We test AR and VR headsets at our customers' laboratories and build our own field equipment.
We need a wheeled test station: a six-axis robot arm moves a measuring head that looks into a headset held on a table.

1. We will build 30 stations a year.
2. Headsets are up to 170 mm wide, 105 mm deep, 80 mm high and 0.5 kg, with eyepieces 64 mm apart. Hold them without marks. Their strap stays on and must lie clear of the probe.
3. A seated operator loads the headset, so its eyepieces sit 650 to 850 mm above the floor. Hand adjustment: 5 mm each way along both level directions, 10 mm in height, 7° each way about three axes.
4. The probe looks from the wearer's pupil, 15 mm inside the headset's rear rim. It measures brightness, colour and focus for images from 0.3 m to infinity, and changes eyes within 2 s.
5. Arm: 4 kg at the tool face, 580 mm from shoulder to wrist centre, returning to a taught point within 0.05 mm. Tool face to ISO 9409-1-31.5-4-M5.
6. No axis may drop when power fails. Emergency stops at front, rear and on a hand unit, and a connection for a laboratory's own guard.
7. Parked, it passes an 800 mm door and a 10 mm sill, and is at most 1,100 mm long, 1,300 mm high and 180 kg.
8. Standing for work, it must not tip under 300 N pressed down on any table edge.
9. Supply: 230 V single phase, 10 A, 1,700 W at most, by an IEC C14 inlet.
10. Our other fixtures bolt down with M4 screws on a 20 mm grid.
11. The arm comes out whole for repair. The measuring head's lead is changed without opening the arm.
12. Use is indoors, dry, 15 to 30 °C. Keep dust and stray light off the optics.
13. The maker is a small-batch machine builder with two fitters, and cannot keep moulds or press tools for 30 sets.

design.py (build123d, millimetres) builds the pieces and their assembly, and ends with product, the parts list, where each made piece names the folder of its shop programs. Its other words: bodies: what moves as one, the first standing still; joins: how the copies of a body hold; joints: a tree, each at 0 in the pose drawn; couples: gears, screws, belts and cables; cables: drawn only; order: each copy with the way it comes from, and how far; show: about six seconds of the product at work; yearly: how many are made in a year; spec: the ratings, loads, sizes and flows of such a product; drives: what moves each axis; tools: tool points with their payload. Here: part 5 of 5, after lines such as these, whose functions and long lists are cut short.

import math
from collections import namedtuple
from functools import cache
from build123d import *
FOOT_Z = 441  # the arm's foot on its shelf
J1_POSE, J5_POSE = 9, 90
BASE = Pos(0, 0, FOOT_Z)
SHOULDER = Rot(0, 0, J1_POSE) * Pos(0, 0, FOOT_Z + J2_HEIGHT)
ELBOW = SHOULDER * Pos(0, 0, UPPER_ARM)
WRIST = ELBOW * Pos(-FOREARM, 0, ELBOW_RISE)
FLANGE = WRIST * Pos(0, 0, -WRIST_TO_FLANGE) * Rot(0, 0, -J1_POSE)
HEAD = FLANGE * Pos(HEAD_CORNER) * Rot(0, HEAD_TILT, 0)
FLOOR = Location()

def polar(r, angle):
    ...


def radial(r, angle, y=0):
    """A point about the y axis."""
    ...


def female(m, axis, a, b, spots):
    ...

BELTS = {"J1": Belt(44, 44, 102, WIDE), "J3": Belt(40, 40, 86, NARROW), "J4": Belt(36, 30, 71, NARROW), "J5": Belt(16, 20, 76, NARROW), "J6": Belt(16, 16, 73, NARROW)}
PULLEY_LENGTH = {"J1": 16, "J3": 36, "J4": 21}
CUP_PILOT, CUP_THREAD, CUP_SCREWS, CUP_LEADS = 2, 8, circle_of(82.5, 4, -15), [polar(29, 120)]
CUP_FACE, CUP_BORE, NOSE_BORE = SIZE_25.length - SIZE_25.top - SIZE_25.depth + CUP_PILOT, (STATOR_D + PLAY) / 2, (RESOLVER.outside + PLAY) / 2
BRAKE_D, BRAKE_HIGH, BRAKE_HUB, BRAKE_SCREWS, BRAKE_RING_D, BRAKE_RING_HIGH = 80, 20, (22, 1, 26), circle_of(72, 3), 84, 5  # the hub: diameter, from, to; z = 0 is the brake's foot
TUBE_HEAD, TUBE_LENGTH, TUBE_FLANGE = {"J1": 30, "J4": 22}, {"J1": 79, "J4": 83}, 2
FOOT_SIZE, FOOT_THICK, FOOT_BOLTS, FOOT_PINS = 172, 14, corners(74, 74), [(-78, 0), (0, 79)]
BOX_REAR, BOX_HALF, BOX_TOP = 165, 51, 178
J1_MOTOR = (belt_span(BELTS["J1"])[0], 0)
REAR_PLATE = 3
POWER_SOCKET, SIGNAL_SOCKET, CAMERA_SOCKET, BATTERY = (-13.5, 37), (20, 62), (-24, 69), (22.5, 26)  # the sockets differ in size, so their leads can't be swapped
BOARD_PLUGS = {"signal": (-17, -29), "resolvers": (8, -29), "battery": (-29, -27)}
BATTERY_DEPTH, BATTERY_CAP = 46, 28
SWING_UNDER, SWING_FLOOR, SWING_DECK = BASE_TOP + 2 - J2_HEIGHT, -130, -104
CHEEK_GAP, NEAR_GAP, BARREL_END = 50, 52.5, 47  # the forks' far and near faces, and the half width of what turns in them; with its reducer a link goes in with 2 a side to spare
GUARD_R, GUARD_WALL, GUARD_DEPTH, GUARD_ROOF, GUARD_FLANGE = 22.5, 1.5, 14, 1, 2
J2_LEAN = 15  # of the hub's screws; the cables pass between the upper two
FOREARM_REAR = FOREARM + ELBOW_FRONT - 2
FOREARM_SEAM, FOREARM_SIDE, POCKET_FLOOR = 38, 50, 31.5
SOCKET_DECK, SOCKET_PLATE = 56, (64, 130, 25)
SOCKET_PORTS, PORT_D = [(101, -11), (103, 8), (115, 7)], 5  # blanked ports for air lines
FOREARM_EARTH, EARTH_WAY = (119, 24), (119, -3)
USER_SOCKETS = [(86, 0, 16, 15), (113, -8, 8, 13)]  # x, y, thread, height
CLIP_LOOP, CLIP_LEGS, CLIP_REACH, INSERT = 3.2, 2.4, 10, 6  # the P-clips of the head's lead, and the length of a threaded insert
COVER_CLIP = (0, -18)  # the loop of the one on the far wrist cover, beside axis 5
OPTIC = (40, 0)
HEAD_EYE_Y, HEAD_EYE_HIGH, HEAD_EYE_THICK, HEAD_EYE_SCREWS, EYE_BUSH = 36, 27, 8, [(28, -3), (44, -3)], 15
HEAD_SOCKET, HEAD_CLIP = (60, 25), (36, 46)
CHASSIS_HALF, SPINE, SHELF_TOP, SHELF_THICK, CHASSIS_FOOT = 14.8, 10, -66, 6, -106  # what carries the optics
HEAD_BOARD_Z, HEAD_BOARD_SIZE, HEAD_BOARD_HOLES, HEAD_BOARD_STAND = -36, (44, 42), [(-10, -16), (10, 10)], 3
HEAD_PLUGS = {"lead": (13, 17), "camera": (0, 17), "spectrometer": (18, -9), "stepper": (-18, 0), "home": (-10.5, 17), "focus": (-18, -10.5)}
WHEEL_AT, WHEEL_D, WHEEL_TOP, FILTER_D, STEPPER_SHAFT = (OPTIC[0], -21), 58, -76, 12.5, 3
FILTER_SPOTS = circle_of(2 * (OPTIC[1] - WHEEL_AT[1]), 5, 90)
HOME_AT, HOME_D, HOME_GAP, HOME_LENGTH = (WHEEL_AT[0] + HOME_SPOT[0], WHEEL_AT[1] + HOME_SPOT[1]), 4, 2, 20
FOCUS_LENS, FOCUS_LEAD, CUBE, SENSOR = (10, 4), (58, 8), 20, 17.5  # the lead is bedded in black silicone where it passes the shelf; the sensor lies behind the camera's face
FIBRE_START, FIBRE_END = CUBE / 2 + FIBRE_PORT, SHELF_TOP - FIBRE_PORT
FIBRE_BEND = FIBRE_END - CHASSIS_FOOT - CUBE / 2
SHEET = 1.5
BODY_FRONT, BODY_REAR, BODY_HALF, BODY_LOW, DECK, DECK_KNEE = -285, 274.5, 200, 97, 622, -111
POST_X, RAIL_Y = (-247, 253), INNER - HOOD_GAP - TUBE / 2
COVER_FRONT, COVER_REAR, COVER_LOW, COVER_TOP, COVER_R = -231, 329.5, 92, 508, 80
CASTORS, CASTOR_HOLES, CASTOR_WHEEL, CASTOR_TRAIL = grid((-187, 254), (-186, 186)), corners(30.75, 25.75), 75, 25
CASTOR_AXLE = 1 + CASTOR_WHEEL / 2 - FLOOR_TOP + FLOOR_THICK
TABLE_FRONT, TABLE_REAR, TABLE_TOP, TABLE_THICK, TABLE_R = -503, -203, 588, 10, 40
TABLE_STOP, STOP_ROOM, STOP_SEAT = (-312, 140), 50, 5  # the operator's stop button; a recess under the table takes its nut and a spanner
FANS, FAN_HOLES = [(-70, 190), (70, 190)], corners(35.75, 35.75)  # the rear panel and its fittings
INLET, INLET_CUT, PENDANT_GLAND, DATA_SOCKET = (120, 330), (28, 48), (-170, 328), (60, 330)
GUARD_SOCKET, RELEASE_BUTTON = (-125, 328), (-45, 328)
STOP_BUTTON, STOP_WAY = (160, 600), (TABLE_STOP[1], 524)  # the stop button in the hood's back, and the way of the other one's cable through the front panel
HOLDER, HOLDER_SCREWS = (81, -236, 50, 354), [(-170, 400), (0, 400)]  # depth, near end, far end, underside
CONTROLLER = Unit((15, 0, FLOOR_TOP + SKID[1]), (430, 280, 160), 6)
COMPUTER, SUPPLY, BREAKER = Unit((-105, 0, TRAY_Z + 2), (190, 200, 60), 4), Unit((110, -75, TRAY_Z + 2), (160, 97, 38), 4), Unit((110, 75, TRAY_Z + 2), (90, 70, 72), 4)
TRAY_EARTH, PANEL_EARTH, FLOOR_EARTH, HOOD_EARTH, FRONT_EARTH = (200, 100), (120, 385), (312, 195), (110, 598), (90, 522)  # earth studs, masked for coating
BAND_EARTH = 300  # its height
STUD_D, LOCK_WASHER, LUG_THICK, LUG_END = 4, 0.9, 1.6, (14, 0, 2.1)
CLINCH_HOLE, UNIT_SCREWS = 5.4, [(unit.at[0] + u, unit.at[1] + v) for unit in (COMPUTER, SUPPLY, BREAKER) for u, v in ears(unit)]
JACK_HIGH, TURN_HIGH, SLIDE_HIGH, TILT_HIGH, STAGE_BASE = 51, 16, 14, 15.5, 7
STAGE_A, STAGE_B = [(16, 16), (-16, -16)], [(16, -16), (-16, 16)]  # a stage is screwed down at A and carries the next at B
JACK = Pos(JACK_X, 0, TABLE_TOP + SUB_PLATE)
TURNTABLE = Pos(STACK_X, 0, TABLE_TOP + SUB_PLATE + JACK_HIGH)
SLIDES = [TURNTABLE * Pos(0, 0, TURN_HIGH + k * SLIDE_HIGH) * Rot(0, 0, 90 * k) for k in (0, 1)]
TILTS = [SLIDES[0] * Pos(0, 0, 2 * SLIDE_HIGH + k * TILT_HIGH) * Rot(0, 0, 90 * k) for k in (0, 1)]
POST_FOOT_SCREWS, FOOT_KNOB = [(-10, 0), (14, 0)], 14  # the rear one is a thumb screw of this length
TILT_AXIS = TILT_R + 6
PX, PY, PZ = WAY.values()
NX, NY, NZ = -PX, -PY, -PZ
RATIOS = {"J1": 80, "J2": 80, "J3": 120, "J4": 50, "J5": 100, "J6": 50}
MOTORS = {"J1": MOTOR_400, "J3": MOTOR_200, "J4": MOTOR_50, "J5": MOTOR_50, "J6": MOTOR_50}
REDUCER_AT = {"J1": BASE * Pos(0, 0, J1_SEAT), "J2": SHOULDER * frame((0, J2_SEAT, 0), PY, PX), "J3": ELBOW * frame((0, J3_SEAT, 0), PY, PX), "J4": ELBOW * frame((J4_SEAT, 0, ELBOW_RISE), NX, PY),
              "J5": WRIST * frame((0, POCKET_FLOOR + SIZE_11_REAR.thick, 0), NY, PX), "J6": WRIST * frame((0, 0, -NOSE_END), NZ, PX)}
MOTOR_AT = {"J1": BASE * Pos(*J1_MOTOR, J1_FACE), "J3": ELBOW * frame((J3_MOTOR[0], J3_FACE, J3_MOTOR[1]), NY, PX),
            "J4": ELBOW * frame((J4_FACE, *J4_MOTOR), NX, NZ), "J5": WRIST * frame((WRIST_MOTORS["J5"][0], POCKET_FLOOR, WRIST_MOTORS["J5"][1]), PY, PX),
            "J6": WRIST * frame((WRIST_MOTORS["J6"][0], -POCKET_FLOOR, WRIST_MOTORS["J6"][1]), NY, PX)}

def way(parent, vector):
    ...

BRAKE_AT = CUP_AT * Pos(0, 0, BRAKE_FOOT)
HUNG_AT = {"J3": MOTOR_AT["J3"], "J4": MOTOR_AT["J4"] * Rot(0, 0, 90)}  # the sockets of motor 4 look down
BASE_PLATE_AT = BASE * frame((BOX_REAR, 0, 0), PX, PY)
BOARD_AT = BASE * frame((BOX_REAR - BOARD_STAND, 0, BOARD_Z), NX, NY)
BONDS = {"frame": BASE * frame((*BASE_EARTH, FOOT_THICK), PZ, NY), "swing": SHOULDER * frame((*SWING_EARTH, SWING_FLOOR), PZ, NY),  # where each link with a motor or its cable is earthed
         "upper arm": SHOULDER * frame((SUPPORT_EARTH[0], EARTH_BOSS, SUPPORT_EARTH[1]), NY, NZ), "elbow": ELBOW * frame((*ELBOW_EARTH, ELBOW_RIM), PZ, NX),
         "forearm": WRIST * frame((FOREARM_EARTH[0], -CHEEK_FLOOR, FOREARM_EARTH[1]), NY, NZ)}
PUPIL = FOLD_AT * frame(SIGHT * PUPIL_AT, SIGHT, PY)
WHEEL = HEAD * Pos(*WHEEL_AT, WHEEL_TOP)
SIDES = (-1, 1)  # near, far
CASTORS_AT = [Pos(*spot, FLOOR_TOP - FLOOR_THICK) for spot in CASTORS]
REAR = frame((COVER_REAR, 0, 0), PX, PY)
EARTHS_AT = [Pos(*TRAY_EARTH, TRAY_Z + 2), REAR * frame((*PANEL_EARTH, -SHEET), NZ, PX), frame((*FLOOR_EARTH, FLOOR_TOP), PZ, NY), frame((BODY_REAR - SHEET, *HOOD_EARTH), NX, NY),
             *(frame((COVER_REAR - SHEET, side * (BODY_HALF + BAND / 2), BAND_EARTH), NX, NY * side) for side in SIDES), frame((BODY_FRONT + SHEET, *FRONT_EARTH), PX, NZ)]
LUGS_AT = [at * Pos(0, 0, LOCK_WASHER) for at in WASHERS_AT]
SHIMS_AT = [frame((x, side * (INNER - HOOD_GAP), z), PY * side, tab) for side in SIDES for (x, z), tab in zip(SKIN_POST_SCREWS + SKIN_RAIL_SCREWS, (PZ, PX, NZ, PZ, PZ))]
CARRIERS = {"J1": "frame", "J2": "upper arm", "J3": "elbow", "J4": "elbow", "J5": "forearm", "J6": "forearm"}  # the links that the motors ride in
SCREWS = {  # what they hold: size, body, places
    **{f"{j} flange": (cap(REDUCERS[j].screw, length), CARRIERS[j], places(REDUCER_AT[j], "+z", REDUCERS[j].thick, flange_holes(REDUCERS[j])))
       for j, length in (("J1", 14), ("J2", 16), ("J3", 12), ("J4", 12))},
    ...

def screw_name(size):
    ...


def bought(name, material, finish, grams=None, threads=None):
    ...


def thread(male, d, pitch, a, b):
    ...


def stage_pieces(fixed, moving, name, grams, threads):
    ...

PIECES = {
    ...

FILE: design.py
    **stage_pieces("Turntable base", "Turntable disc", "rotation stage 60 mm with worm and micrometer", (130, 40), female(3, "z", 11, TURN_HIGH, STAGE_A)),
    **stage_pieces("Slide base", "Slide table", "dovetail slide 40 mm with micrometer screw", (60, 25), female(3, "z", SLIDE_HIGH, SLIDE_HIGH - 5.2, STAGE_B)),
    **stage_pieces("Tilt base", "Tilt table", "goniometer stage 40 mm with worm and micrometer", (65, 35), female(3, "z", TILT_HIGH, TILT_HIGH - 5.2, STAGE_B)),
    "Thumb screw": bought("knurled thumb screw M3 x 8", "steel", "blackened steel", threads=thread(True, 3, 0.5, 0, 8)),
    "Foot knob": bought(f"knurled thumb screw M3 x {FOOT_KNOB}", "steel", "blackened steel", threads=thread(True, 3, 0.5, 0, FOOT_KNOB)),
    **{f"Headset {part}": {**bought("headset under test", "ABS", finish, grams), "prop": True} for part, finish, grams in (("front", "white plastic", 180), ("body", "black plastic", 260))},
}
MOTOR_COPY = {"J1": ("Large", 1), "J3": ("Medium", 1), "J4": ("Small", 1), "J5": ("Small", 2), "J6": ("Small", 3)}
DRIVER = {"J1": "Pulley 44 teeth-1", "J3": "Narrow pulley 40 teeth-1", "J4": "Pulley 30 teeth-1", "J5": "Pulley 20 teeth-1", "J6": "Pulley 16 teeth-1"}
DRIVEN = {**{j: f"{j} pulley-1" for j in PULLEY_LENGTH}, "J5": "Plain pulley 16 teeth-1", "J6": "Plain pulley 16 teeth-2"}
MOUNT = {**{j: f"{j} motor plate-1" for j in PULLEY_LENGTH}, "J5": "Wrist motor plate-1", "J6": "Wrist motor plate-2"}


def one(*names):
    return [f"{name}-1" for name in names]


def copies(name, count):
    return [f"{name}-{k + 1}" for k in range(count)]


def motor(joint, *parts):
    if joint not in MOTOR_COPY:
        return [f"{joint} {part}-1" for part in parts]
    kind, copy = MOTOR_COPY[joint]
    return [f"{kind} motor {part}-{copy}" for part in parts]


def drive_case(joint):
    return [*motor(joint, "stator", "brake", "resolver"), MOUNT[joint], f"{joint} belt-1"]


def screw_copies(group):
    size, _, spots = SCREWS[group]
    first = sum(len(s[2]) for s in list(SCREWS.values())[:list(SCREWS).index(group)] if s[0] == size)
    return copies(screw_name(size), first + len(spots))[first:]


PINS = {"J5": copies("Output pin", 4)[:2], "J6": copies("Output pin", 4)[2:]}
ANGLES = {"J3": copies("Motor angle", 4)[:2], "J4": copies("Motor angle", 4)[2:]}
BOND_PARTS = {link: [f"{name}-{len(EARTHS_AT) + k + 1}" for name in ("Lock washer", "Earth lug")] for k, link in enumerate(BONDS)}
PORT_PLUGS = copies("Port plug", len(SOCKET_PORTS))
BODIES = {
    "frame": one("Floor plate"),
    "swing": [*one("Swing", "J1 reducer output", "J2 reducer output", "Floor lid", "J1 cable tube", "Hub bearing outer", "Brake ring", "J2 brake"), *copies("Swing cover", 2)],
    "upper arm": [*one("Upper arm", "Arm support", "Near arm cover", "Far arm cover", "J2 reducer housing", "J3 reducer output", "J2 seal ring", "Support hub", "Hub bearing inner"),
                  *one("J2 motor cup", "J2 stator", "J2 resolver stator"), "Hub bearing outer-2", *copies("Support pin", 2)],
    "elbow": [*one("Elbow", "Elbow cover", "Elbow eye", "J3 reducer housing", "J4 reducer housing", "J3 seal ring"), "Support hub-2", "Hub bearing inner-2", "Pulley guard-1", *copies("Motor angle", 4),
              *drive_case("J3"), *drive_case("J4")],
    "forearm": [*one("Forearm", "Near wrist cover", "Far wrist cover", "Access cover", "Lead clip", "Insert", "J4 reducer output", "J5 reducer housing", "J4 cable tube", "Wrist journal", "Wrist bearing inner", "Socket plate",
                     "Socket M16", "Panel nut M16", "Socket M8", "Panel nut M8"), *PORT_PLUGS, *copies("Shaft bearing outer", 2), *drive_case("J5"), *drive_case("J6")],
    "wrist": [*one("Wrist", "Wrist lid", "Nose ring", "J5 reducer output", "J6 reducer housing", "Wrist bearing outer"), *PINS["J5"]],

    "flange": [*one("Tool flange", "J6 reducer output", "Tool plate", "Tool pin", "Head bracket", "Near head shell", "Far head shell", "Head eye", "Eye bush", "Optical chassis", "Camera shelf", "Camera", "Spectrometer",
                    "Filter stepper", "Beam splitter", "Lens barrel", "Periscope", "Fold mirror", "Pupil cap", "Pupil lens", "Head board", "Focus lens", "Home switch", "Probe seal", "Mirror pin"),
               "Socket M8-2", "Panel nut M8-2", "Lead clip-2", *PINS["J6"], *copies("Head pin", 2), *copies("Shelf seal", 2), *copies("Relay lens", 2), *copies("Board spacer", 2)],
    "filter wheel": [*one("Filter wheel", "Filter stepper rotor", "Home magnet"), *copies("Filter", len(FILTER_SPOTS))],
    **{f"{j} input": [f"{j} reducer input-1", "Mitre gear-2" if j == "J6" else DRIVEN[j]] for j in BELTS},
    "J2 input": one("J2 reducer input", "J2 rotor shaft", "J2 rotor", "J2 resolver rotor", "J2 input stub", "J2 brake hub"),
    **{f"{j} rotor": [*motor(j, "rotor"), DRIVER[j]] for j in BELTS},
    "cross shaft": [*one("Cross shaft", "Mitre gear"), DRIVEN["J6"], *copies("Shaft bearing inner", 2)],
    "Jack": one("Jack top", "Turntable base"),
    "Turntable": one("Turntable disc", "Slide base"),
    "Along slide": ["Slide table-1", "Slide base-2"],
    "Across slide": ["Slide table-2", "Tilt base-1"],
    "Pitch stage": ["Tilt table-1", "Tilt base-2"],
    "Roll stage": ["Tilt table-2", *one("Cradle", "Headset front", "Headset body"), *(c for name in ("Post foot", "Clamp post", "Clamp bar", "Clamp pad", "Thumb screw", "Foot knob") for c in copies(name, 2))],
    **{f"castor {k + 1}": [f"Castor fork-{k + 1}"] for k in range(4)},
    **{f"wheel {k + 1}": [f"Castor wheel-{k + 1}"] for k in range(4)},
}
for link, names in BOND_PARTS.items():
    BODIES[link] += names
for held, (_, body, _) in SCREWS.items():
    BODIES[body] += screw_copies(held)


def joined(kind, piece, *others):
    return [[other, piece, kind] for other in others]


JOINS = [
    *joined("weld", "Floor plate-1", *copies("Front post", 2), *copies("Rear post", 2), *copies("Sill", 2), "Long rail-1", "Long rail-3", "Cross tube-1"),
    *(join for k in (1, 2) for post in ("Front", "Rear") for join in joined("weld", f"{post} post-{k}", f"Long rail-{2 * k - 1}", f"Long rail-{2 * k}", f"Top rail-{k}", f"Tray runner-{k}")),
    *(join for k in (1, 2) for join in (*joined("weld", f"Front post-{k}", "Cross tube-1", "Front table tube-1"), *joined("weld", f"Rear post-{k}", "Cross tube-4"),
                                        *joined("weld", f"Top rail-{k}", "Rear table tube-1"), *joined("weld", f"Long rail-{2 * k}", "Cross tube-2", "Cross tube-3"),
                                        *joined("weld", f"Side skin-{k}", "Deck-1", "Front panel-1"), *joined("weld", f"Rear skin-{k}", "Rear deck-1"),
                                        *joined("weld", f"Cover plate-{k}", f"Cover band-{k}"),
                                        *joined("press", f"Hub bearing inner-{k}", f"Support hub-{k}"), *joined("press", "Wrist journal-1", f"Shaft bearing outer-{k}"),
                                        *joined("press", "Cross shaft-1", f"Shaft bearing inner-{k}"), *joined("press", f"Post foot-{k}", f"Clamp post-{k}"),
                                        *joined("glue", f"Clamp bar-{k}", f"Clamp pad-{k}"))),
    *joined("weld", "Arm shelf-1", "Cross tube-2", "Cross tube-3"),
    *joined("weld", "Cross tube-1", "Cleat-1"),
    *joined("weld", "Table skirt-1", "Table bearer-1", "Table apron-1"),
    *joined("press", "Arm shelf-1", *copies("Foot pin", 2)),
    *joined("glue", "J2 motor cup-1", "J2 stator-1", "J2 resolver stator-1"),
    *joined("glue", "J2 rotor shaft-1", "J2 rotor-1", "J2 resolver rotor-1"),
    *joined("press", "Upper arm-1", "J2 seal ring-1", *copies("Support pin", 2)),
    *joined("press", "Elbow-1", "J3 seal ring-1"),
    *joined("press", "Wrist-1", "Wrist bearing outer-1", *PINS["J5"]),
    *joined("press", "J6 reducer housing-1", "Nose ring-1"),
    *([stud, sheet, "press"] for stud, sheet in zip(copies("Earth stud", len(EARTHS_AT)), one("Equipment tray", "Rear panel", "Floor plate", "Rear deck") + copies("Cover band", 2) + one("Front panel"))),
    *joined("press", "Socket plate-1", *PORT_PLUGS),
    *joined("press", "Equipment tray-1", *copies("Clinch nut", len(UNIT_SCREWS))),
    *joined("press", "Tool flange-1", *PINS["J6"]),
    *joined("press", "Far wrist cover-1", "Insert-1"),
    *joined("press", "Head eye-1", "Eye bush-1"),
    *joined("press", "Tool plate-1", "Tool pin-1"),
    *joined("press", "Head bracket-1", *copies("Head pin", 2)),
    *joined("press", "Periscope-1", "Mirror pin-1"),
    *joined("glue", "Filter wheel-1", "Home magnet-1", *copies("Filter", len(FILTER_SPOTS))),
    *joined("glue", "Optical chassis-1", "Beam splitter-1", "Probe seal-1"),
    *joined("glue", "Beam splitter-1", "Focus lens-1"),
    *joined("glue", "Camera shelf-1", "Relay lens-2", "Home switch-1", *copies("Shelf seal", 2)),
    *joined("glue", "Lens barrel-1", "Relay lens-1"),
    *joined("glue", "Periscope-1", "Fold mirror-1", "Pupil cap-1"),
    *joined("glue", "Pupil cap-1", "Pupil lens-1"),
    *joined("rests", "Pendant holder-1", "Teach pendant-1"),
    *joined("rests", "Cradle-1", "Headset body-1"),
]


def joint(name, on, moves, place, axis=PZ, span=None, kind="hinge", **more):
    return {"name": name, "type": kind, "on": on, "moves": moves, "at": place.position, "axis": way(place, axis), **({"range": span} if span else {}), **more}


def stage(name, on, place, axis, span, kind, fixed, moving):
    return joint(name, on, name, place, axis, span, kind, holds_by=[fixed, moving], after={"J1": 60})


LINKS = ["frame", "swing", "upper arm", "elbow", "forearm", "wrist", "flange"]
# Each rating is the lesser of the reducer's and of the motor's (1.27, 1.5, 0.5 or 0.16 N m, three times that at the peak) through belt and reducer at 65 to 70 %; the peak of axis 2 is held by its current limit.
# On a stop the controller brakes along a ramp, at no more than the rated torques, before it cuts the drives, so the cabinet stays on its feet.
# The ranges are the arm's own; on this cabinet the controller's zones keep it off the deck and the fixture, and within the reach of the head's lead
AXES = {  # place, direction, range from the pose, rated and peak N m, degrees a second
    "J1": (BASE, PZ, (-230 - J1_POSE, 230 - J1_POSE), 44, 96, 460), "J2": (SHOULDER, NY, (-115, 113), 80, 137, 360), "J3": (ELBOW, NY, (-205, 55), 31, 70, 280),
    "J4": (WRIST, NX, (-230, 230), 6.5, 20, 560), "J5": (WRIST, NY, (-125 - J5_POSE, 120 - J5_POSE), 5, 11, 420), "J6": (FLANGE, NZ, (-400 - J1_POSE, 400 - J1_POSE), 3.5, 8.3, 750)}
JOINTS = [
    *(joint(j, parent, child, *AXES[j][:3]) for j, parent, child in zip(AXES, LINKS, LINKS[1:])),
    *(joint(f"{j} input", "wrist" if j == "J6" else CARRIERS[j], f"{j} input", *AXES[j][:2]) for j in AXES),
    *(joint(f"{j} rotor", CARRIERS[j], f"{j} rotor", MOTOR_AT[j]) for j in BELTS),
    joint("cross shaft", "wrist", "cross shaft", WRIST, NY),  # its bearings sit in the forearm's journal, on axis 5; its turn is counted from the wrist, where its gear meshes
    joint("filter wheel", "flange", "filter wheel", WHEEL),
    stage("Jack", "frame", JACK, PZ, (0, 20), "slide", "Jack base-1", "Jack top-1"),
    stage("Turntable", "Jack", TURNTABLE, PZ, (-10, 10), "hinge", "Turntable base-1", "Turntable disc-1"),
    stage("Along slide", "Turntable", SLIDES[0], PX, (-6.5, 6.5), "slide", "Slide base-1", "Slide table-1"),
    stage("Across slide", "Along slide", SLIDES[1], PX, (-6.5, 6.5), "slide", "Slide base-2", "Slide table-2"),
    stage("Pitch stage", "Across slide", TILTS[0] * Pos(0, 0, TILT_AXIS), PY, (-8, 8), "hinge", "Tilt base-1", "Tilt table-1"),
    stage("Roll stage", "Pitch stage", TILTS[1] * Pos(0, 0, TILT_AXIS), PY, (-8, 8), "hinge", "Tilt base-2", "Tilt table-2"),
    *(joint(f"castor {k + 1}", "frame", f"castor {k + 1}", at) for k, at in enumerate(CASTORS_AT)),
    *(joint(f"wheel {k + 1}", f"castor {k + 1}", f"wheel {k + 1}", at * Pos(CASTOR_TRAIL, 0, CASTOR_AXLE), PY) for k, at in enumerate(CASTORS_AT)),
]
COUPLES = [  # the housings of axes 2 and 3 ride in the link that moves, so their inputs turn with the joint
    *({"follows": f"{j} input", "drive": j, "ratio": RATIOS[j] * (1 if j in ("J2", "J3") else -1), "between": [f"{j} reducer input-1", f"{j} reducer output-1"], "unit": True} for j in AXES),
    {"follows": "cross shaft", "drive": "J6 input", "ratio": -1, "between": ["Mitre gear-1", "Mitre gear-2"]},
    *({"follows": f"{j} rotor", "drive": "cross shaft" if j == "J6" else f"{j} input", "between": [DRIVER[j], DRIVEN[j]], "belt": f"{j} belt-1"} for j in BELTS),
]
DRIVES = [
    *({"joint": j, "by": motor(j, "stator", "rotor"), "rated": rated, "peak": peak, "speed": speed, "brake": True, **({"with": "J5"} if j == "J6" else {})} for j, (_, _, _, rated, peak, speed) in AXES.items()),
    {"joint": "filter wheel", "by": one("Filter stepper", "Filter stepper rotor"), "rated": 0.004, "peak": 0.006, "speed": 720},
]


# ---------------------------------------------------------------- order of assembly
def put(names, parent=None, toward=None, travel=0):
    return {"put": [names] if isinstance(names, str) else names, **({"from": way(parent, toward), "travel": travel} if toward else {})}


def along(name, parent, *moves):
    return {"put": [name], "path": [way(parent, move) for move in moves]}


def group(name, *steps):
    return {"group": name, "steps": list(steps)}


def drive_in(held, travel=0):
    """The steps that put a set of screws in, one for each direction."""
    size, _, spots = SCREWS[held]
    ways = [tuple(round(v, 4) + 0 for v in way(at, PZ)) for at in spots]
    return [{"put": [c for c, w in zip(screw_copies(held), ways) if w == toward], "from": toward, "travel": max(travel, float(size.split("x")[1]) + 7, 20 * size.startswith("ISO4026"))} for toward in dict.fromkeys(ways)]


def reducer(joint):
    return [f"{joint} reducer {part}-1" for part in ("housing", "output", "input")]


def fit_reducer(joint):
    """A hollow reducer gets its pulley or its motor on the bench, and goes into its bore with it."""
    at = REDUCER_AT[joint]
    fittings = [put(DRIVEN[joint], at, NZ, 30), *drive_in(f"{joint} pulley")] if joint in DRIVEN else [
        group("J2 rotor", put("J2 rotor shaft-1"), put(one("J2 rotor", "J2 resolver rotor"), at, NZ, 45)), put("@J2 rotor", at, NZ, 70), *drive_in("J2 rotor"),
        group("J2 cup", put("J2 motor cup-1"), put("J2 stator-1", at, PZ, 45), put("J2 resolver stator-1", at, NZ, 25)), put("@J2 cup", at, NZ, 70), *drive_in("J2 cup")]
    return [group(f"{joint} reducer", put(reducer(joint)), *fittings), put(f"@{joint} reducer", at, PZ, 130), *drive_in(f"{joint} flange")]


def fit_motor(joint, *moves):
    at = {**MOTOR_AT, **HUNG_AT}[joint]
    angles = [put(ANGLES[joint], at, NZ, 10), *drive_in(f"{joint} wings")] if joint in ANGLES else []
    return [group(f"{joint} motor", put(motor(joint, "stator", "brake", "resolver", "rotor")), put(MOUNT[joint], at, PZ, 40), *drive_in(f"{joint} motor"), put(DRIVER[joint], at, PZ, 35),
                  *drive_in(f"{joint} driver"), *angles),
            along(f"@{joint} motor", at, *moves), *drive_in(f"{joint} mount"),
            {"put": [f"{joint} belt-1"], "in_place": "wound"}]  # looped round the motor's pulley, then slid onto the flangeless one while the screws in the slots are slack


def hang(name, joint, link, k):
    """A link drops into its fork, moves over onto its pilot, and gets its hub with the support bearing."""
    return [along(f"@{name}", link, (0, -3.5, 0), (0, 0, 200)), *drive_in(f"{joint} output"),
            group(f"hub {k}", put(f"Support hub-{k}"), put([f"Hub bearing inner-{k}", f"Hub bearing outer-{k}"], link, PY, 30)), put(f"@hub {k}", link, NY, 50), *drive_in(f"{joint} hub")]


def each_side(name, parent, travel):
    return [put(f"{name}-{k}", parent, toward, travel) for k, toward in ((1, NY), (2, PY))]


def fit_socket(socket, nut, parent):
    return [put(socket, parent, PZ, 20), put(nut, parent, NZ, 12)]


def fit_earth(k):
    at = EARTHS_AT[k - 1]
    return [put(f"Earth stud-{k}", at, NZ, 20), *(put(f"{name}-{k}", at, PZ, 15) for name in ("Lock washer", "Earth lug", "Earth nut"))]


def fit_shim(name, at):
    """In through the open rear, and into the gap beside its screw."""
    _, y, z = at.position
    return along(name, FLOOR, way(at, PX) * 40, (35, 0, 0), (0, -math.copysign(50, y), 0), *[(0, 0, -110)] * (z > COVER_TOP), (700, 0, 0))


def bond(link):
    return [*(put(name, BONDS[link], PZ, 15) for name in BOND_PARTS[link]), *drive_in(f"{link} earth")]


def fit_foot(k):
    return [group(f"foot {k}", put([f"Foot stem-{k}", f"Foot pad-{k}"]), put(f"Lock nut-{k}", FLOOR, PZ, 35)), put(f"@foot {k}", FLOOR, NZ, 40)]


def fit_stage(name, base, table, place):
    return [put([base, table], place, PZ, 30), *drive_in(name)]


ARM_ORDER = [  # the arm is built, wired and tested on the bench
    put("Base-1"), *fit_reducer("J1"), *fit_motor("J1", (0, 0, -160)),
    group("base plate", put("Base plate-1"), *fit_socket([*one("Socket M36", "Socket M24"), "Socket M12-2"], [*one("Panel nut M36", "Panel nut M24"), "Panel nut M12-3"], BASE_PLATE_AT),
          put("Backup battery-1", BASE, PX, 70), put("Panel nut M20-1", BASE, NX, 70), put(copies("Standoff", 4), BASE, NX, 20), *drive_in("standoffs"), put("Resolver board-1", BASE, NX, 20), *drive_in("resolver board")),
    put("@base plate", BASE, PX, 70), *drive_in("base plate"), *bond("frame"),
    put("Swing-1", FLOOR, PZ, 30), put("J1 cable tube-1", FLOOR, PZ, 220), *drive_in("J1 output"), *bond("swing"), put("Floor lid-1", FLOOR, PZ, 200), *drive_in("floor lid"),
    group("upper arm", put("Upper arm-1"), *fit_reducer("J2"), put("J2 seal ring-1", SHOULDER, PY, 20), put(copies("Support pin", 2), SHOULDER, NY, 20),
          put("Arm support-1", SHOULDER, NY, 50), *drive_in("arm support"), *bond("upper arm")),
    *hang("upper arm", "J2", SHOULDER, 1), put("J2 input stub-1", BRAKE_AT, PZ, 40), *drive_in("J2 stub"), put("Brake ring-1", BRAKE_AT, PZ, 40), put(one("J2 brake", "J2 brake hub"), BRAKE_AT, PZ, 40),
    *drive_in("J2 brake"), *drive_in("J2 brake hub"), *each_side("Swing cover", SHOULDER, 40), *drive_in("swing covers"),
    group("elbow", put("Elbow-1"), *fit_reducer("J3"), put("J3 seal ring-1", ELBOW, PY, 20), *fit_reducer("J4"),
          *fit_motor("J4", (0, 0, -8), (0, 80, 0)), *fit_motor("J3", (0, 80, 0)), *bond("elbow"),
          put("Elbow cover-1", ELBOW, PZ, 50), *drive_in("elbow cover"), put("Elbow eye-1", ELBOW, PZ, 20), *drive_in("elbow eye")),
    *hang("elbow", "J3", ELBOW, 2), put("Pulley guard-1", ELBOW, NY, 60), *drive_in("guard"), put("Near arm cover-1", SHOULDER, NY, 40), put("Far arm cover-1", SHOULDER, PY, 40), *drive_in("arm covers"),
    put("Forearm-1", WRIST, NX, 30), put("J4 cable tube-1", WRIST, NX, 260), *drive_in("J4 output"), put("Access cover-1", WRIST, NX, 120), *drive_in("access cover"),
    group("wrist", put("Wrist-1"), put(PINS["J5"], WRIST, PY, 20), put(one("Wrist bearing inner", "Wrist bearing outer"), WRIST, NY, 20), put("Wrist lid-1", WRIST, NX, 30), *drive_in("wrist lid")),
    put("@wrist", WRIST, NX, 100), put(reducer("J5"), WRIST, PY, 50), *drive_in("J5 flange"), *drive_in("J5 output"), put(DRIVEN["J5"], WRIST, PY, 20), *drive_in("J5 driven"),
    group("journal", put("Wrist journal-1"), put(one("Shaft bearing inner", "Shaft bearing outer"), WRIST, NY, 20), put("Cross shaft-1", WRIST, PY, 50),
          put(["Shaft bearing inner-2", "Shaft bearing outer-2"], WRIST, PY, 30), put("Mitre gear-1", WRIST, PY, 20), *drive_in("cross gear"), put(DRIVEN["J6"], WRIST, NY, 20), *drive_in("J6 driven")),
    put("@journal", WRIST, NY, 50), *drive_in("journal"),
    group("J6 reducer", put(reducer("J6")), put("Mitre gear-2", WRIST, PZ, 20), *drive_in("nose gear")), put("@J6 reducer", WRIST, NZ, 60), *drive_in("J6 flange"), put("Nose ring-1", WRIST, NZ, 30),
    group("tool flange", put("Tool flange-1"), put(PINS["J6"], WRIST, PZ, 15)), put("@tool flange", WRIST, NZ, 20), *drive_in("J6 output", 25), *fit_motor("J5", (0, 0, 80)), *fit_motor("J6", (0, 0, 80)),
    group("socket plate", put("Socket plate-1"), *fit_socket(one("Socket M16", "Socket M8"), one("Panel nut M16", "Panel nut M8"), WRIST), put(PORT_PLUGS, WRIST, PZ, 10)),
    put("@socket plate", WRIST, PZ, 30), *drive_in("socket plate"),
    *bond("forearm"), put("Near wrist cover-1", WRIST, NY, 30), group("far cover", put("Far wrist cover-1"), put("Insert-1", WRIST, PY, 10)), put("@far cover", WRIST, PY, 30), *drive_in("wrist covers"),
    put("Lead clip-1", WRIST, PY, 20), *drive_in("forearm clip"),
]
ORDER = [
    put("Floor plate-1"),
    put([*copies("Front post", 2), *copies("Rear post", 2)], FLOOR, PZ, 30),
    put(["Long rail-1", "Long rail-2", "Top rail-1"], FLOOR, NY, 100), put(["Long rail-3", "Long rail-4", "Top rail-2"], FLOOR, PY, 100),
    put([*copies("Cross tube", 4), "Front table tube-1"], FLOOR, PZ, 500), put("Rear table tube-1", FLOOR, PZ, 60), put("Arm shelf-1", FLOOR, PZ, 200), *each_side("Sill", FLOOR, 80),
    put(copies("Tray runner", 2), FLOOR, PX, 600), put("Cleat-1", FLOOR, PX, 20),
    *fit_earth(3),
    *(put([f"Castor {part}-{k + 1}" for part in ("plate", "fork", "wheel")], FLOOR, NZ, 30) for k in range(4)), *drive_in("castors"),
    group("controller", put("Robot controller-1"), put(copies("Skid", 2), FLOOR, NZ, 20), *drive_in("controller")), put("@controller", FLOOR, PX, 600), *drive_in("skids"),
    group("tray", put("Equipment tray-1"), put(copies("Clinch nut", len(UNIT_SCREWS)), FLOOR, NZ, 10),
          put(one("Computer", "Power supply", "Breaker"), FLOOR, PZ, 50), *drive_in("units"), *fit_earth(1)), put("@tray", FLOOR, PX, 600), *drive_in("tray"),
    group("arm", *ARM_ORDER), put(copies("Foot pin", 2), FLOOR, PZ, 20), put("@arm", FLOOR, PZ, 200),
    *(along(screw, BASE, (0, 0, 35), (0, math.copysign(40, y), 0), (0, 0, 200)) for screw, (_, y) in zip(screw_copies("foot"), FOOT_BOLTS)),
    group("front hood", put("Deck-1"), *each_side("Side skin", FLOOR, 30), put("Front panel-1", FLOOR, NX, 30), put("Grommet-1", FLOOR, NX, 10), *fit_earth(7)),
    group("rear hood", put("Rear deck-1"), *fit_earth(4), *each_side("Rear skin", FLOOR, 30), put("Stop button-1", FLOOR, PX, 60), put("Panel nut M22-1", FLOOR, NX, 60)),
    put("@front hood", FLOOR, NX, 320), put("@rear hood", FLOOR, PX, 340), *map(fit_shim, copies("Hood shim", len(SHIMS_AT)), SHIMS_AT), *drive_in("hood"),
    *(step for k, toward in ((1, NY), (2, PY)) for step in (
        group(f"cover {k}", put(f"Cover band-{k}"), put(f"Cover plate-{k}", FLOOR, toward, 20), *fit_earth(4 + k)), put(f"@cover {k}", FLOOR, toward, 80),
        group(f"outrigger {k}", put(f"Outrigger-{k}"), *fit_foot(2 * k - 1), *fit_foot(2 * k)), put(f"@outrigger {k}", FLOOR, toward, 80))),
    *drive_in("outriggers"),
    group("rear panel", put("Rear panel-1"), put(copies("Fan", 2), REAR, NZ, 70), *drive_in("fans"), put("Mains inlet-1", REAR, PZ, 60), *drive_in("inlet"), put(copies("Nut M3", 2), REAR, NZ, 12),
          *fit_socket(["Gland-1", "Socket M12-1", "Socket M16-2"], [*copies("Panel nut M12", 2), "Panel nut M16-2"], REAR),
          put("Brake release button-1", REAR, PZ, 40), put("Panel nut M16-3", REAR, NZ, 40),
          put("Pendant holder-1", REAR, PZ, 40), *drive_in("holder"), put(copies("Nut M4", 2), REAR, NZ, 12), *fit_earth(2)),
    put(copies("Panel spacer", 4), REAR, PZ, 20), put("@rear panel", REAR, PZ, 100), *drive_in("rear panel"), put("Teach pendant-1", FLOOR, PZ, 60),
    group("table frame", put("Table skirt-1"), put("Table bearer-1", FLOOR, PZ, 30), put("Table apron-1", FLOOR, NZ, 60)), put("@table frame", FLOOR, NX, 150),
    group("table", put("Table-1"), put("Stop button-2", FLOOR, PZ, 60), put("Panel nut M22-2", FLOOR, NZ, 60)), put("@table", FLOOR, PZ, 50), *drive_in("table"), *drive_in("table edge"),
    group("tool plate", put("Tool plate-1"), put("Tool pin-1", FLANGE, PZ, 25)), put("@tool plate", FLANGE, NZ, 20), *drive_in("tool plate", 40),
    group("head", put("Optical chassis-1"), put("Beam splitter-1", HEAD, PZ, 30), put("Focus lens-1", HEAD, PZ, 10), put("Probe seal-1", HEAD, NZ, 15),
          put(copies("Board spacer", 2), HEAD, PX, 20), put("Head board-1", HEAD, PX, 20), *drive_in("head board"),
          group("shelf", put("Camera shelf-1"), put("Relay lens-2", HEAD, NZ, 15), *each_side("Shelf seal", HEAD, 5), put(one("Camera", "Spectrometer", "Home switch"), HEAD, PZ, 20),
                put(one("Filter stepper", "Filter stepper rotor"), HEAD, PZ, 30), *drive_in("camera"), *drive_in("spectrometer"), *drive_in("stepper"),
                group("filter wheel", put("Filter wheel-1"), put(["Home magnet-1", *copies("Filter", len(FILTER_SPOTS))], HEAD, PZ, 10)), put("@filter wheel", HEAD, NZ, 20), *drive_in("filter wheel")),
          put("@shelf", HEAD, PX, 80), *drive_in("camera shelf"),
          group("probe", put("Lens barrel-1"), put("Relay lens-1", HEAD, PZ, 20),
                group("periscope", put("Periscope-1"), put("Mirror pin-1", HEAD, NZ, 10), put("Fold mirror-1", HEAD, PZ, 50),
                      group("pupil", put("Pupil cap-1"), put("Pupil lens-1", PUPIL, NZ, 15)), put("@pupil", PUPIL, PZ, 15)),
                put("@periscope", HEAD, NZ, 20), *drive_in("periscope")),
          put("@probe", HEAD, NZ, 25), *drive_in("barrel"),
          group("far shell", put("Far head shell-1"), *fit_socket("Socket M8-2", "Panel nut M8-2", HEAD), put("Head eye-1", HEAD, NX, 20), *drive_in("head eye"),
                put("Eye bush-1", HEAD, NX, 15), put("Lead clip-2", HEAD, PZ, 10), *drive_in("flange clip")),
          put("@far shell", HEAD, PY, 70), put("Near head shell-1", HEAD, NY, 70), *drive_in("head shells"),
          group("bracket", put("Head bracket-1"), put(copies("Head pin", 2), FLANGE, NZ, 15)), put("@bracket", FLANGE, PZ, 20), *drive_in("head")),
    put("@head", FLANGE, NZ, 20), *drive_in("neck"),
    put("Sub plate-1", FLOOR, PZ, 20), *drive_in("sub plate"), *fit_stage("jack", "Jack base-1", "Jack top-1", JACK), *fit_stage("Turntable", "Turntable base-1", "Turntable disc-1", TURNTABLE),
    *fit_stage("Along slide", "Slide base-1", "Slide table-1", SLIDES[0]), *fit_stage("Across slide", "Slide base-2", "Slide table-2", SLIDES[1]),
    *fit_stage("Pitch stage", "Tilt base-1", "Tilt table-1", TILTS[0]), *fit_stage("Roll stage", "Tilt base-2", "Tilt table-2", TILTS[1]),
    group("rest", put("Rest foot-1"), put(copies("Upright", 2), FLOOR, PZ, 20), *drive_in("uprights"), put("Rest bridge-1", FLOOR, PZ, 30), *drive_in("bridge")), put("@rest", FLOOR, PZ, 20),
    put(screw_copies("rest"), FLOOR, PZ, 150),
    put("Cradle-1", FLOOR, PZ, 20), *drive_in("cradle"), put(copies("Post foot", 2), FLOOR, PZ, 20), *drive_in("post feet"), put(copies("Foot knob", 2), FLOOR, PZ, 20),
    put(copies("Clamp post", 2), FLOOR, PZ, 20),
    put(one("Headset front", "Headset body"), FLOOR, NX, 120),
    *(step for k in (1, 2) for step in (group(f"bar {k}", put(f"Clamp bar-{k}"), put(f"Clamp pad-{k}", FLOOR, NZ, 10)), put(f"@bar {k}", FLOOR, PZ, 40))), *each_side("Thumb screw", FLOOR, 12),
]

# ---------------------------------------------------------------- cables
# The harness is threaded joint by joint before the covers go on, and tied at the motors, the pulley guard and the earth lugs; the order and the pieces leave that out
# It has no jacket: phases, brakes and earth are loose, greased ETFE cores, which lie near the axis in the tubes and slide as a joint turns.
# Each motor has a loom of three phases and a brake pair (0.5 mm2 phases at axes 1 and 2, 0.34 at axis 3, 0.2 at the wrist), and a screened cable of three pairs for its resolver.
# The brake of axis 2 has a pair of its own. Each loom ends in a keyed plug: on the motor, or on the flying leads of the frameless parts of axis 2.
POWER_D, RESOLVER_D, EARTH_D, HEAD_D = {"J1": 3.6, "J2": 3.6, "J3": 3.3, "J4": 3, "J5": 3, "J6": 3}, 3, 2, 4
LANE = 3.6
LANES = {  # place across and deep in the bundle, in lanes; place in the fan in a support hub
    "J2 power": (-0.5, -2, 11), "J2 resolver": (0.5, -2, 10), "J3 power": (1, -1, 9), "J3 resolver": (1.5, 0, 8), "J4 power": (1, 1, 7), "J4 resolver": (0.5, 0, 6), "J5 power": (0, -1, 5),
    "J5 resolver": (0, 1, 4), "head": (-0.5, 0, 3), "J6 power": (-1, -1, 2), "J6 resolver": (-1, 1, 1), "earth": (-1.5, 0, 0), "J2 brake": (-1.75, -1, 12)}
J4_LANES = {"J5 power": (3.3, 155), "J5 resolver": (3.3, 98), "J6 power": (3.3, 41), "J6 resolver": (3.3, 344), "head": (2.9, 270), "earth": (3.9, 206)}  # radius and angle in the tube
LINK_AT = {"frame": BASE, "swing": SHOULDER, "upper arm": SHOULDER, "elbow": ELBOW, "forearm": WRIST, "wrist": WRIST, "flange": HEAD}
SOCKET_BACK, USER_BACK = BOX_REAR + REAR_PLATE - 10, SOCKET_DECK - 8
FAN_R, NOSE_FAN_R, FAN_STEP, J2_FAN, J3_FAN = GUARD_R + 2.8, NOSE_BORE + 5.3, 8, J2_LEAN + 45, 180
THROUGH_BASE = [("frame", (J1_MOTOR[0], -37, 24), NX, PY), ("frame", (40, -18, 32), (-1, 0.6, 0.45), (0.5, 0.85, 0)), ("frame", (0, 0, 76), PZ, PY),  # link, middle, direction, the way its width lies
                ("swing", (0, 0, SWING_FLOOR - TUBE_LENGTH["J1"]), PZ, PY), ("swing", (0, 0, SWING_FLOOR), PZ, NX)]
THROUGH_SWING = [("swing", (0, -17, -116), NY, NX), ("swing", (0, -50, -122), NY, NX), ("swing", (0, -67, -100), PZ, NX), ("swing", (3, -78, -62), (0.1, -0.35, 1), NX), ("swing", (10, -88, -36), (0.2, 0, 1), NX)]
THROUGH_ARM = [("upper arm", (34, -33, 78), (0.2, 0, 1), NX), ("upper arm", (38, -40, 106), (0, -0.55, 1), NX),
               ("upper arm", (37, -56, 123), (-0.2, -0.9, 1), NX), ("upper arm", (31, -68, 155), (-0.1, -0.2, 1), NX), ("upper arm", (20, -76, 205), (-0.3, -0.15, 1), NX), ("upper arm", (-2, -85, 244), (-0.5, 0, 1), NX)]


def leg(body, at, toward, parent=None):
    parent = parent or LINK_AT[body]
    return [body, (parent * Pos(at)).position, way(parent, Vector(toward).normalized())]


def bundled(name, stations):
    i, j, _ = LANES[name]
    return [leg(body, Vector(at) + Vector(across) * (i * LANE) + Vector(toward).normalized().cross(Vector(across)) * (j * 0.87 * LANE), toward) for body, at, toward, across in stations]


def past_guard(body, angle, end):
    return run(body, (radial(FAN_R - 4, angle, -68), PY), (radial(FAN_R, angle, end), PY))


def fanned(name, step=FAN_STEP):
    """A cable's angle about axis 2."""
    return J2_FAN + step * (LANES[name][2] - 4.5)


def to_shoulder(name):
    """Up the near cheek, across axis 2, and in between the hub and the nose of the motor's cup."""
    return bundled(name, THROUGH_SWING) + run("upper arm", (radial(NOSE_FAN_R - 2, fanned(name), -68), PY), (radial(NOSE_FAN_R, fanned(name), -48.5), PY))


def to_elbow(name):
    angle = fanned(name, 0.8 * FAN_STEP)
    return run("upper arm", (radial(37, angle, -35.6), radial(1, angle))) + bundled(name, THROUGH_ARM) + past_guard("elbow", J3_FAN + FAN_STEP * (LANES[name][2] + 11 * name.startswith("J3")), -43)


def harness(name, *stretches):
    """From a socket or the resolver board, past motor 1, up through axis 1 and on."""
    socket = {"head": CAMERA_SOCKET, "J2 brake": SIGNAL_SOCKET}.get(name, POWER_SOCKET)
    start = FROM_BOARD if "resolver" in name else run("frame", ((SOCKET_BACK, *socket), NX)) + FROM_BOARD[2:] * (socket is SIGNAL_SOCKET)
    return start + bundled(name, THROUGH_BASE) + [point for stretch in stretches for point in stretch(name)]


def to_forearm(name):
    y, z = polar(*J4_LANES[name])
    return run("forearm", ((FOREARM_REAR - 8 + TUBE_LENGTH["J4"] + 3, y, z), NX), ((FOREARM_REAR - 7, y, z), NX))


def motor_socket(joint, kind):
    """Where a loom ends on its motor, in the frame of the link that carries it."""
    m = MOTORS[joint]
    at = MOTOR_AT[joint] * Pos(m.square / 2 - 3, 2.2 if kind == "power" else -2.2, 0.5 - 0.905 * m.length)
    return (LINK_AT[CARRIERS[joint]].inverse() * at).position


def lug(link):
    """The mouth of a link's earth lug, and the way into it."""
    at = BONDS[link] * Pos(0, 0, LOCK_WASHER)
    return [link, (at * Pos(LUG_END)).position, way(at, NX)]


def back(legs):
    return [[body, at, -toward] for body, at, toward in legs[::-1]]


def run(body, *points, parent=None):
    return [leg(body, at, toward, parent) for at, toward in points]


def cable(d, through, finish="black rubber"):
    return {"d": d, "finish": finish, "through": through}


def wiring(d, *points, finish="black rubber"):
    return cable(d, run("frame", *points, parent=FLOOR), finish)


def twin(d, body, *points, parent=None, colours=("red", "black")):
    """Cores side by side along y."""
    return [cable(d, run(body, *((Vector(at) + PY * (0.6 * d * (2 * k + 1 - len(colours))), toward) for at, toward in points), parent=parent), f"{colour} rubber") for k, colour in enumerate(colours)]


def head_plug(name):
    return SPINE + HEAD_BOARD_STAND + 1.6, HEAD_PLUGS[name][0], HEAD_BOARD_Z + HEAD_PLUGS[name][1]


def terminal(unit, y, dz=0):
    return unit.at[0] + unit.size[0] / 2 + 8, unit.at[1] + y, unit.at[2] + unit.size[2] / 2 + dz


def board_plug(name):
    return (BOARD_AT * Pos(*BOARD_PLUGS[name], 1.6)).position - BASE.position


def motor_cables(joint, legs):
    return [cable(d, legs(f"{joint} {kind}", motor_socket(joint, kind), side), finish)
            for kind, d, side, finish in (("power", POWER_D[joint], 1.8, "orange rubber"), ("resolver", RESOLVER_D, -1.8, "grey rubber"))]


FROM_BOARD = run("frame", (board_plug("resolvers"), NX), ((134, -10, 68), NZ), ((120, -31, 36), (-1, -0.6, -0.7)))
CUP_LEAD, CLIP_HIGH = math.degrees(math.atan2(-CUP_LEADS[0][1], CUP_LEADS[0][0])), FOREARM_SIDE + CLIP_LOOP
FUSE_WAY = -26  # the fuse terminal's place on the breaker's terminal block
SLEEVE = (COVER_REAR + 62, HOLDER[1] - 3, HOLDER[3] + SHEET + 63)
# Rails
#   230 V, 10 A: mains inlet (switch and fuse) -> residual-current breaker -> robot controller and power supply.
#   Earth: studs on tray, rear panel, frame, both halves of the hood and both side covers, and a lug on the arm's foot; a 1 mm2 core from the power socket to lugs in swing, upper arm, elbow and forearm.
#   Motor phases, 325 V link, 8 A peak at axes 1 and 2 (2.7 A rated), 4 A at axis 3, 1.5 A at the wrist: the controller's six drivers -> power lead -> M36 socket (18 phases and earth) -> the motors' looms.
#   24 V, 2 A from the controller's brake outputs: signal lead -> M24 socket -> a pair to each brake. The release button frees the brake chosen on the pendant while it is held.
#   Resolvers: their screened cables -> resolver board (24 V, 0.2 A; the backup battery keeps its count of turns) -> M24 socket -> signal lead -> controller.
#   24 V, 6 A from the power supply: computer, two fans, the resolver board by the signal lead, and the head board (0.5 A) by the 1 A fuse terminal beside the breaker and a branch of the camera lead.
#   Head board: 12 V to the camera and the filter stepper's driver, 5 V to the spectrometer, the liquid lens and the wheel's home switch.
#   Image (one FPD-Link III pair) and RS-485: head board -> head lead -> M8 socket on the forearm -> head cable -> M12 socket on the base -> camera lead -> the computer's frame grabber and serial port.
#   Both stop buttons, the pendant's stop and enabling switch, and the rear M12 socket for a guard or light curtain lie in the controller's two safe-torque-off channels, which cut the drives and drop the brakes.
CABLES = [
    *motor_cables("J1", lambda name, end, side: (FROM_BOARD[:2] if side < 0 else run("frame", ((SOCKET_BACK, *POWER_SOCKET), NX))) + run("frame", (end, NX))),
    cable(POWER_D["J2"], harness("J2 power") + bundled("J2 power", THROUGH_SWING[:-1])
          + run("upper arm", ((-6, -84, -37), (-0.3, 0.3, 1)), (radial(24, CUP_LEAD, -64), PY), (radial(26.5, CUP_LEAD, -45), PY), (radial(29, CUP_LEAD, -31.5), PY)), "orange rubber"),
    cable(RESOLVER_D, harness("J2 resolver") + bundled("J2 resolver", THROUGH_SWING) + run("upper arm", (radial(14, -60, -68), PY), (radial(14, -60, -BARREL_END), PY)), "grey rubber"),
    cable(2, harness("J2 brake") + run("swing", ((0, 19, -116), PY), ((0, 50, -119), PY), ((0, 66, -106), (0, 0.5, 1)), ((0, 73, -88), (0, 0.2, 1)), ((0, 72, -BRAKE_D / 2), PZ)), "red rubber"),
    *motor_cables("J3", lambda name, end, side: harness(name, to_shoulder, to_elbow) + run("elbow", ((33, side - 16, -8), (0.4, 0.8, 1)), ((39, 8 + side, 32), (0, 0.5, 1)), (end, (-0.6, 0.6, 1)))),
    *motor_cables("J4", lambda name, end, side: harness(name, to_shoulder, to_elbow) + run("elbow", ((-40 + side, -23, 6), (-0.2, 0.2, 1)), (end, PZ))),
    *motor_cables("J5", lambda name, end, side: harness(name, to_shoulder, to_elbow, to_forearm) + run("forearm", (end, (-0.5, -0.6, 0.75)))),
    *motor_cables("J6", lambda name, end, side: harness(name, to_shoulder, to_elbow, to_forearm) + run("forearm", (end, (-0.7, 0.7, -0.35)))),
    cable(HEAD_D, harness("head", to_shoulder, to_elbow, to_forearm) + run("forearm", ((*USER_SOCKETS[1][:2], 16), PZ), ((*USER_SOCKETS[1][:2], USER_BACK), PZ))),
    # The head's lead plugs in at both ends, so it is changed by itself. Clips take its pull, and from the one beside axis 5 to the head's eye it has a free loop of 260 for axes 5 and 6.
    cable(HEAD_D, run("forearm", ((*USER_SOCKETS[1][:2], SOCKET_DECK + USER_SOCKETS[1][3] - 3), PZ), ((109, 8, 82), (-0.35, 1, 0)), ((95, 45, 62), (-0.4, 0.45, -0.8)), ((62, CLIP_HIGH, 33), (-0.85, 0, -0.5)),
                      ((14, CLIP_HIGH, 9), (-0.8, 0, -0.6)), *(((COVER_CLIP[0], CLIP_HIGH, COVER_CLIP[1] + u), NZ) for u in (6, -6)), ((22, 59, -46), (1, 0.3, -0.2)))
          + run("wrist", ((64, 69, -48), (1, 0.4, -0.1)), ((76, 88, -57), (-0.3, 0.8, -0.5)), ((52, 91, -68), (-1, -0.35, -0.1)))
          + run("flange", ((-11, 64, HEAD_EYE_HIGH), NX), ((-26, 50, HEAD_EYE_HIGH), NY), *(((x, HEAD_EYE_Y, HEAD_EYE_HIGH), PX) for x in (-11, 0)), *(((HEAD_CLIP[0] + u, HEAD_CLIP[1], CLIP_LOOP), PX) for u in (-6, 6)),
                ((64, 56, 24), PZ), ((62, 41, 40), NY), ((*HEAD_SOCKET, 24), NZ), ((*HEAD_SOCKET, USER_SOCKETS[1][3] - 5), NZ)), "grey rubber"),
    *(cable(EARTH_D, legs, "green rubber") for legs in (
        harness("earth") + run("swing", ((14, -8, -118), (1, -0.7, 0)), ((30, -18, -123), (1, 0, -0.3))) + [lug("swing")],
        back([lug("swing")]) + run("swing", ((24, -32, -121), (-1, -1, 0.2))) + to_shoulder("earth")[1:] + to_elbow("earth")[:5] + run("upper arm", ((14, -68, 168), NX)) + [lug("upper arm")],
        back([lug("upper arm")]) + run("upper arm", ((6, -75, 180), PX)) + to_elbow("earth")[5:] + run("elbow", ((-50, -30, 18), (-0.5, 0, 1)), ((-63, -26, 62), PZ)) + [lug("elbow")],
        back([lug("elbow")]) + run("elbow", ((-63, -23, 62), NZ), ((-56, -10, 24), NZ)) + to_forearm("earth")
        + run("forearm", ((118, -14, -5), NY), ((EARTH_WAY[0], -29, EARTH_WAY[1] - 1), (0, -1, 0.3))) + [lug("forearm")])),
    cable(2, run("forearm", ((FOREARM_REAR - 11, 0, 3), NX), ((113, 0, 34), (-0.3, 0, 1)), ((100, 0, USER_BACK - 3.5), NX), ((USER_SOCKETS[0][0] + 4, 0, USER_BACK), (-1, 0, 0.8)))),  # the head cable's spare cores
    cable(4, run("frame", ((SOCKET_BACK, *SIGNAL_SOCKET), NX), ((138, 20, 77), PZ), (board_plug("signal"), PX)), "grey rubber"),

    cable(3, run("frame", ((SOCKET_BACK, SIGNAL_SOCKET[0], SIGNAL_SOCKET[1] - 5), NX), (motor_socket("J1", "power"), NX)), "red rubber"),  # the brakes' cores join the looms at motor 1
    cable(2, run("frame", ((BOX_REAR + REAR_PLATE - BATTERY_DEPTH, *BATTERY), NX), ((112, 29, 36), PZ), ((126, 32, 52), (1, 0, 0.9)), ((138, 29, 86), PZ), (board_plug("battery"), PX)), "red rubber"),
    *twin(1.2, "flange", ((*HEAD_SOCKET, -10), NZ), ((52, 23, -18), (-1, -0.2, 0)), (head_plug("lead"), NX)),
    *(core for name, end in (("camera", (37, 0, -23.5)), ("spectrometer", (23, 25, -46)), ("stepper", (32.5, -21, -44))) for core in twin(1.2, "flange", (head_plug(name), PX), (end, PX))),
    *twin(1, "flange", (head_plug("home"), PX), ((22, -19, -24), (0, -1, -0.5)), ((*HOME_AT, WHEEL_TOP + HOME_GAP + HOME_LENGTH), NZ), colours=("red", "white", "black")),
    cable(2, run("flange", (head_plug("focus"), PX), ((24, -21, -36), PZ), ((46, -21, -28), PX), ((61, -8, -40), (0, 1, -1)), ((*FOCUS_LEAD, SHELF_TOP + 4), NZ), ((*FOCUS_LEAD, WHEEL_TOP - 2), NZ),
                 ((OPTIC[0] + FOCUS_LENS[0] / 2, 1, CHASSIS_FOOT + CUBE + 2), NX))),
    cable(2, run("flange", *((Vector(OPTIC[0], FIBRE_START, FIBRE_END) + Vector(0, *polar(FIBRE_BEND, angle - 90)), (0, *polar(1, angle))) for angle in (0, 45, 90))), "orange plastic"),
    wiring(8, ((COVER_REAR - 45, *INLET), NX), (terminal(BREAKER, 20), NX)),
    wiring(3, ((COVER_REAR - 45, INLET[0], INLET[1] - 15), NX), ((LUGS_AT[0] * Pos(LUG_END)).position, NX), finish="green rubber"),
    wiring(3, ((COVER_REAR - 45, INLET[0], INLET[1] + 15), NX), ((272, 130, 364), PZ), ((305, 150, PANEL_EARTH[1]), PX), ((LUGS_AT[1] * Pos(LUG_END)).position, NY), finish="green rubber"),
    wiring(3, (terminal(BREAKER, 10), PX), ((262, 98, 306), PX), ((293, 125, 270), NZ), ((310, 160, 135), NZ), ((LUGS_AT[2] * Pos(LUG_END)).position, PY), finish="green rubber"),
    wiring(3, (terminal(BREAKER, 26), PX), ((205, 101, 365), PZ), ((212, 72, 560), PZ), ((245, 72, 596), PX), ((LUGS_AT[3] * Pos(LUG_END)).position, PY), finish="green rubber"),
    wiring(3, (terminal(BREAKER, 30), PX), ((190, 112, 343), PZ), ((160, 120, 368), NX), ((-200, 100, 368), NX), ((LUGS_AT[6] * Pos(LUG_END)).position, PZ), finish="green rubber"),
    *(wiring(3, (terminal(BREAKER, 14 + 2 * side), PX), ((270, 89 + 2 * side, 312), PX), ((308, 89 + 40 * side, BAND_EARTH), PY * side), ((at * Pos(LUG_END)).position, PY * side), finish="green rubber")
      for side, at in zip(SIDES, LUGS_AT[4:6])),
    wiring(3, (terminal(BREAKER, 22), PX), ((200, 70, 372), NY), ((200, -90, 395), NY), ((180, -125, FOOT_Z + 10), (-1, 0, 1)), ((65, -122, FOOT_Z + 17), NX), lug("frame")[1:], finish="green rubber"),
    wiring(6, (terminal(BREAKER, -20), PX), ((240, 10, 312), NY), (terminal(SUPPLY, 32), NX)),
    wiring(8, (terminal(BREAKER, 0), PX), ((255, 65, 315), PX), ((288, 50, 280), NZ), ((285, 45, 225), NZ), (terminal(CONTROLLER, 45), NX)),
    wiring(5, (terminal(SUPPLY, -32), PX), ((222, -122, 304), NY), ((198, -142, 306), NX), ((40, -138, 310), NX), (terminal(COMPUTER, -80), NX), finish="red rubber"),
    *(core for y, fan in zip((0, 12), FANS)
      for core in twin(1.6, "frame", (terminal(SUPPLY, y), PX), ((275, y + SUPPLY.at[1], 300), PX), ((COVER_REAR - 14, fan[0], fan[1] + 40), NZ), parent=FLOOR)),
    wiring(4, (terminal(SUPPLY, -16), PX), ((255, -91, 302), PX), ((284, -91, 272), NZ), ((280, -91, 215), NZ), (terminal(CONTROLLER, -91), NX), finish="red rubber"),
    wiring(5, ((BODY_REAR - 46, *STOP_BUTTON), NX), ((205, 135, 560), NZ), ((262, 128, 425), NZ), ((282, 146, 300), NZ), ((280, 125, 220), NZ), (terminal(CONTROLLER, 120), NX), finish="yellow rubber"),
    wiring(5, ((*TABLE_STOP, TABLE_TOP - 46), NZ), ((BODY_FRONT - 8, *STOP_WAY), PX), ((POST_X[0] + 40, *STOP_WAY), PX), ((-100, 140, 490), PX), ((130, 142, 500), PX), ((185, 148, 560), PZ),
           ((BODY_REAR - 46, STOP_BUTTON[0], STOP_BUTTON[1] + 6), PX), finish="yellow rubber"),
    *(wiring(4, ((COVER_REAR - depth, y, z), NX), ((278, y, z - 35), NZ), ((274, y + 8, 215), NZ), (terminal(CONTROLLER, y + 16), NX), finish="yellow rubber")
      for (y, z), depth in ((GUARD_SOCKET, 10), (RELEASE_BUTTON, 28))),
    *(wiring(d, (terminal(CONTROLLER, y), PX), ((292, y, 235), PZ), ((292, y, FOOT_Z + z - 62), PZ), ((230, y, FOOT_Z + z), NX), ((BOX_REAR + REAR_PLATE + 15, y, FOOT_Z + z), NX), finish=finish)
      for d, (y, z), finish in ((14, POWER_SOCKET, "orange rubber"), (10, SIGNAL_SOCKET, "grey rubber"))),
    wiring(5, (terminal(COMPUTER, 0), PX), ((250, 0, 322), PX), ((279, 0, 292), NZ), ((276, 0, 215), NZ), (terminal(CONTROLLER, 0), NX), finish="blue rubber"),
    wiring(5, (terminal(COMPUTER, 15), PX), ((190, 18, 332), PX), ((COVER_REAR - 10, *DATA_SOCKET), PX), finish="blue rubber"),
    *(wiring(d, *start, ((258, y, 400), PZ), ((254, y, 470), PZ), ((215, CAMERA_SOCKET[0], FOOT_Z + CAMERA_SOCKET[1]), NX), ((BOX_REAR + REAR_PLATE + 8, CAMERA_SOCKET[0], FOOT_Z + CAMERA_SOCKET[1]), NX), finish=finish)
      for d, y, start, finish in ((6, -30, [(terminal(COMPUTER, -15), PX), ((190, -18, 335), PX)], "blue rubber"), (3, -23, [(terminal(BREAKER, FUSE_WAY, 5), PX), ((184, 47, 343), PZ), ((225, 10, 368), (1, -1, 0.4))], "red rubber"))),  # the camera lead and its 24 V branch
    wiring(3, (terminal(SUPPLY, 22), PX), ((218, -53, 326), PZ), ((192, -18, 351), (-0.3, 1, 0)), ((186, 28, 332), (0, 1, -0.9)), (terminal(BREAKER, FUSE_WAY, -5), NX), finish="red rubber"),  # to the fuse terminal
    wiring(6, (SLEEVE, NY), ((SLEEVE[0], -289, 421), NY), ((SLEEVE[0], -375, 364), NZ), ((SLEEVE[0], -342, 335), PY), ((SLEEVE[0], -212, 334), PY), ((COVER_REAR + 24, *PENDANT_GLAND), NX),
           ((COVER_REAR - 10, *PENDANT_GLAND), NX), ((292, -160, 298), NZ), ((282, -125, 220), NZ), (terminal(CONTROLLER, -120), NX)),
]


def plain(value):
    """Vectors and tuples as lists."""
    if isinstance(value, dict):
        return {key: plain(item) for key, item in value.items()}
    if isinstance(value, (list, tuple, Vector)):
        return [plain(item) for item in value]
    return round(value, 5) if isinstance(value, float) else value


product = plain({
    "name": "Near-eye display test station with a six-axis arm",
    "yearly": 30,
    "pieces": PIECES,
    "bodies": BODIES,
    "joins": JOINS,
    "joints": JOINTS,
    "couples": COUPLES,
    "drives": DRIVES,
    "tools": [{"on": "Tool flange-1", "at": FLANGE.position, "payload_kg": 4}],  # the arm's rating includes the head's 1.4 kg, but is counted here on top of it
    "cables": CABLES,
    "order": ORDER,
    "show": [
        {"move": {"J1": -5.4, "J2": -2.3, "J3": 4.1, "J5": -1.8, "J6": -20.4, "filter wheel": 72}, "seconds": 0.5},
        {"move": {"J1": 3.5, "J2": 0.1, "J3": 1.7, "J6": 18.5, "filter wheel": 144}, "seconds": 0.6},
        {"move": {"J1": 0.2, "J2": -7.6, "J3": 8.9, "J5": -1.3, "J6": 0.2}, "seconds": 0.3},
        {"move": {"J1": -13.8, "J2": -8.1, "J3": 9.4, "J6": -13.8}, "seconds": 0.4},
        {"move": {"J1": -13.4, "J2": -2.4, "J3": 4.1, "J5": -1.8, "J6": -13.4, "filter wheel": 216}, "seconds": 0.3},
        {"move": {"J1": -13.8, "J2": -8.1, "J3": 9.4, "J5": -1.3, "J6": -13.8}, "seconds": 0.3},
        {"move": {"J1": 0, "J2": -22, "J3": 4, "J5": 10, "J6": 0}, "seconds": 0.5},
        {"move": {"J1": 50, "J3": -40, "J4": 45, "J5": -100, "J6": 90, "filter wheel": 288}, "seconds": 1},
        {"move": {"J1": -40, "J2": -10, "J3": -25, "J4": -45, "J5": -40, "J6": -90}, "seconds": 1},
        {"move": {"J1": 0, "J2": -22, "J3": 4, "J4": 0, "J5": 10, "J6": 0}, "seconds": 0.8},
        {"move": {"J1": 0.2, "J2": -7.6, "J3": 8.9, "J5": -1.3, "J6": 0.2}, "seconds": 0.4},
        {"move": {"J1": 0, "J2": 0, "J3": 0, "J5": 0, "J6": 0, "filter wheel": 360}, "seconds": 0.3},
    ],
    "spec": {"grams": 140000, "volts": 230, "watts": 1700},  # the mass is an estimate: a 21 kg arm, its controller, and a steel cabinet
})
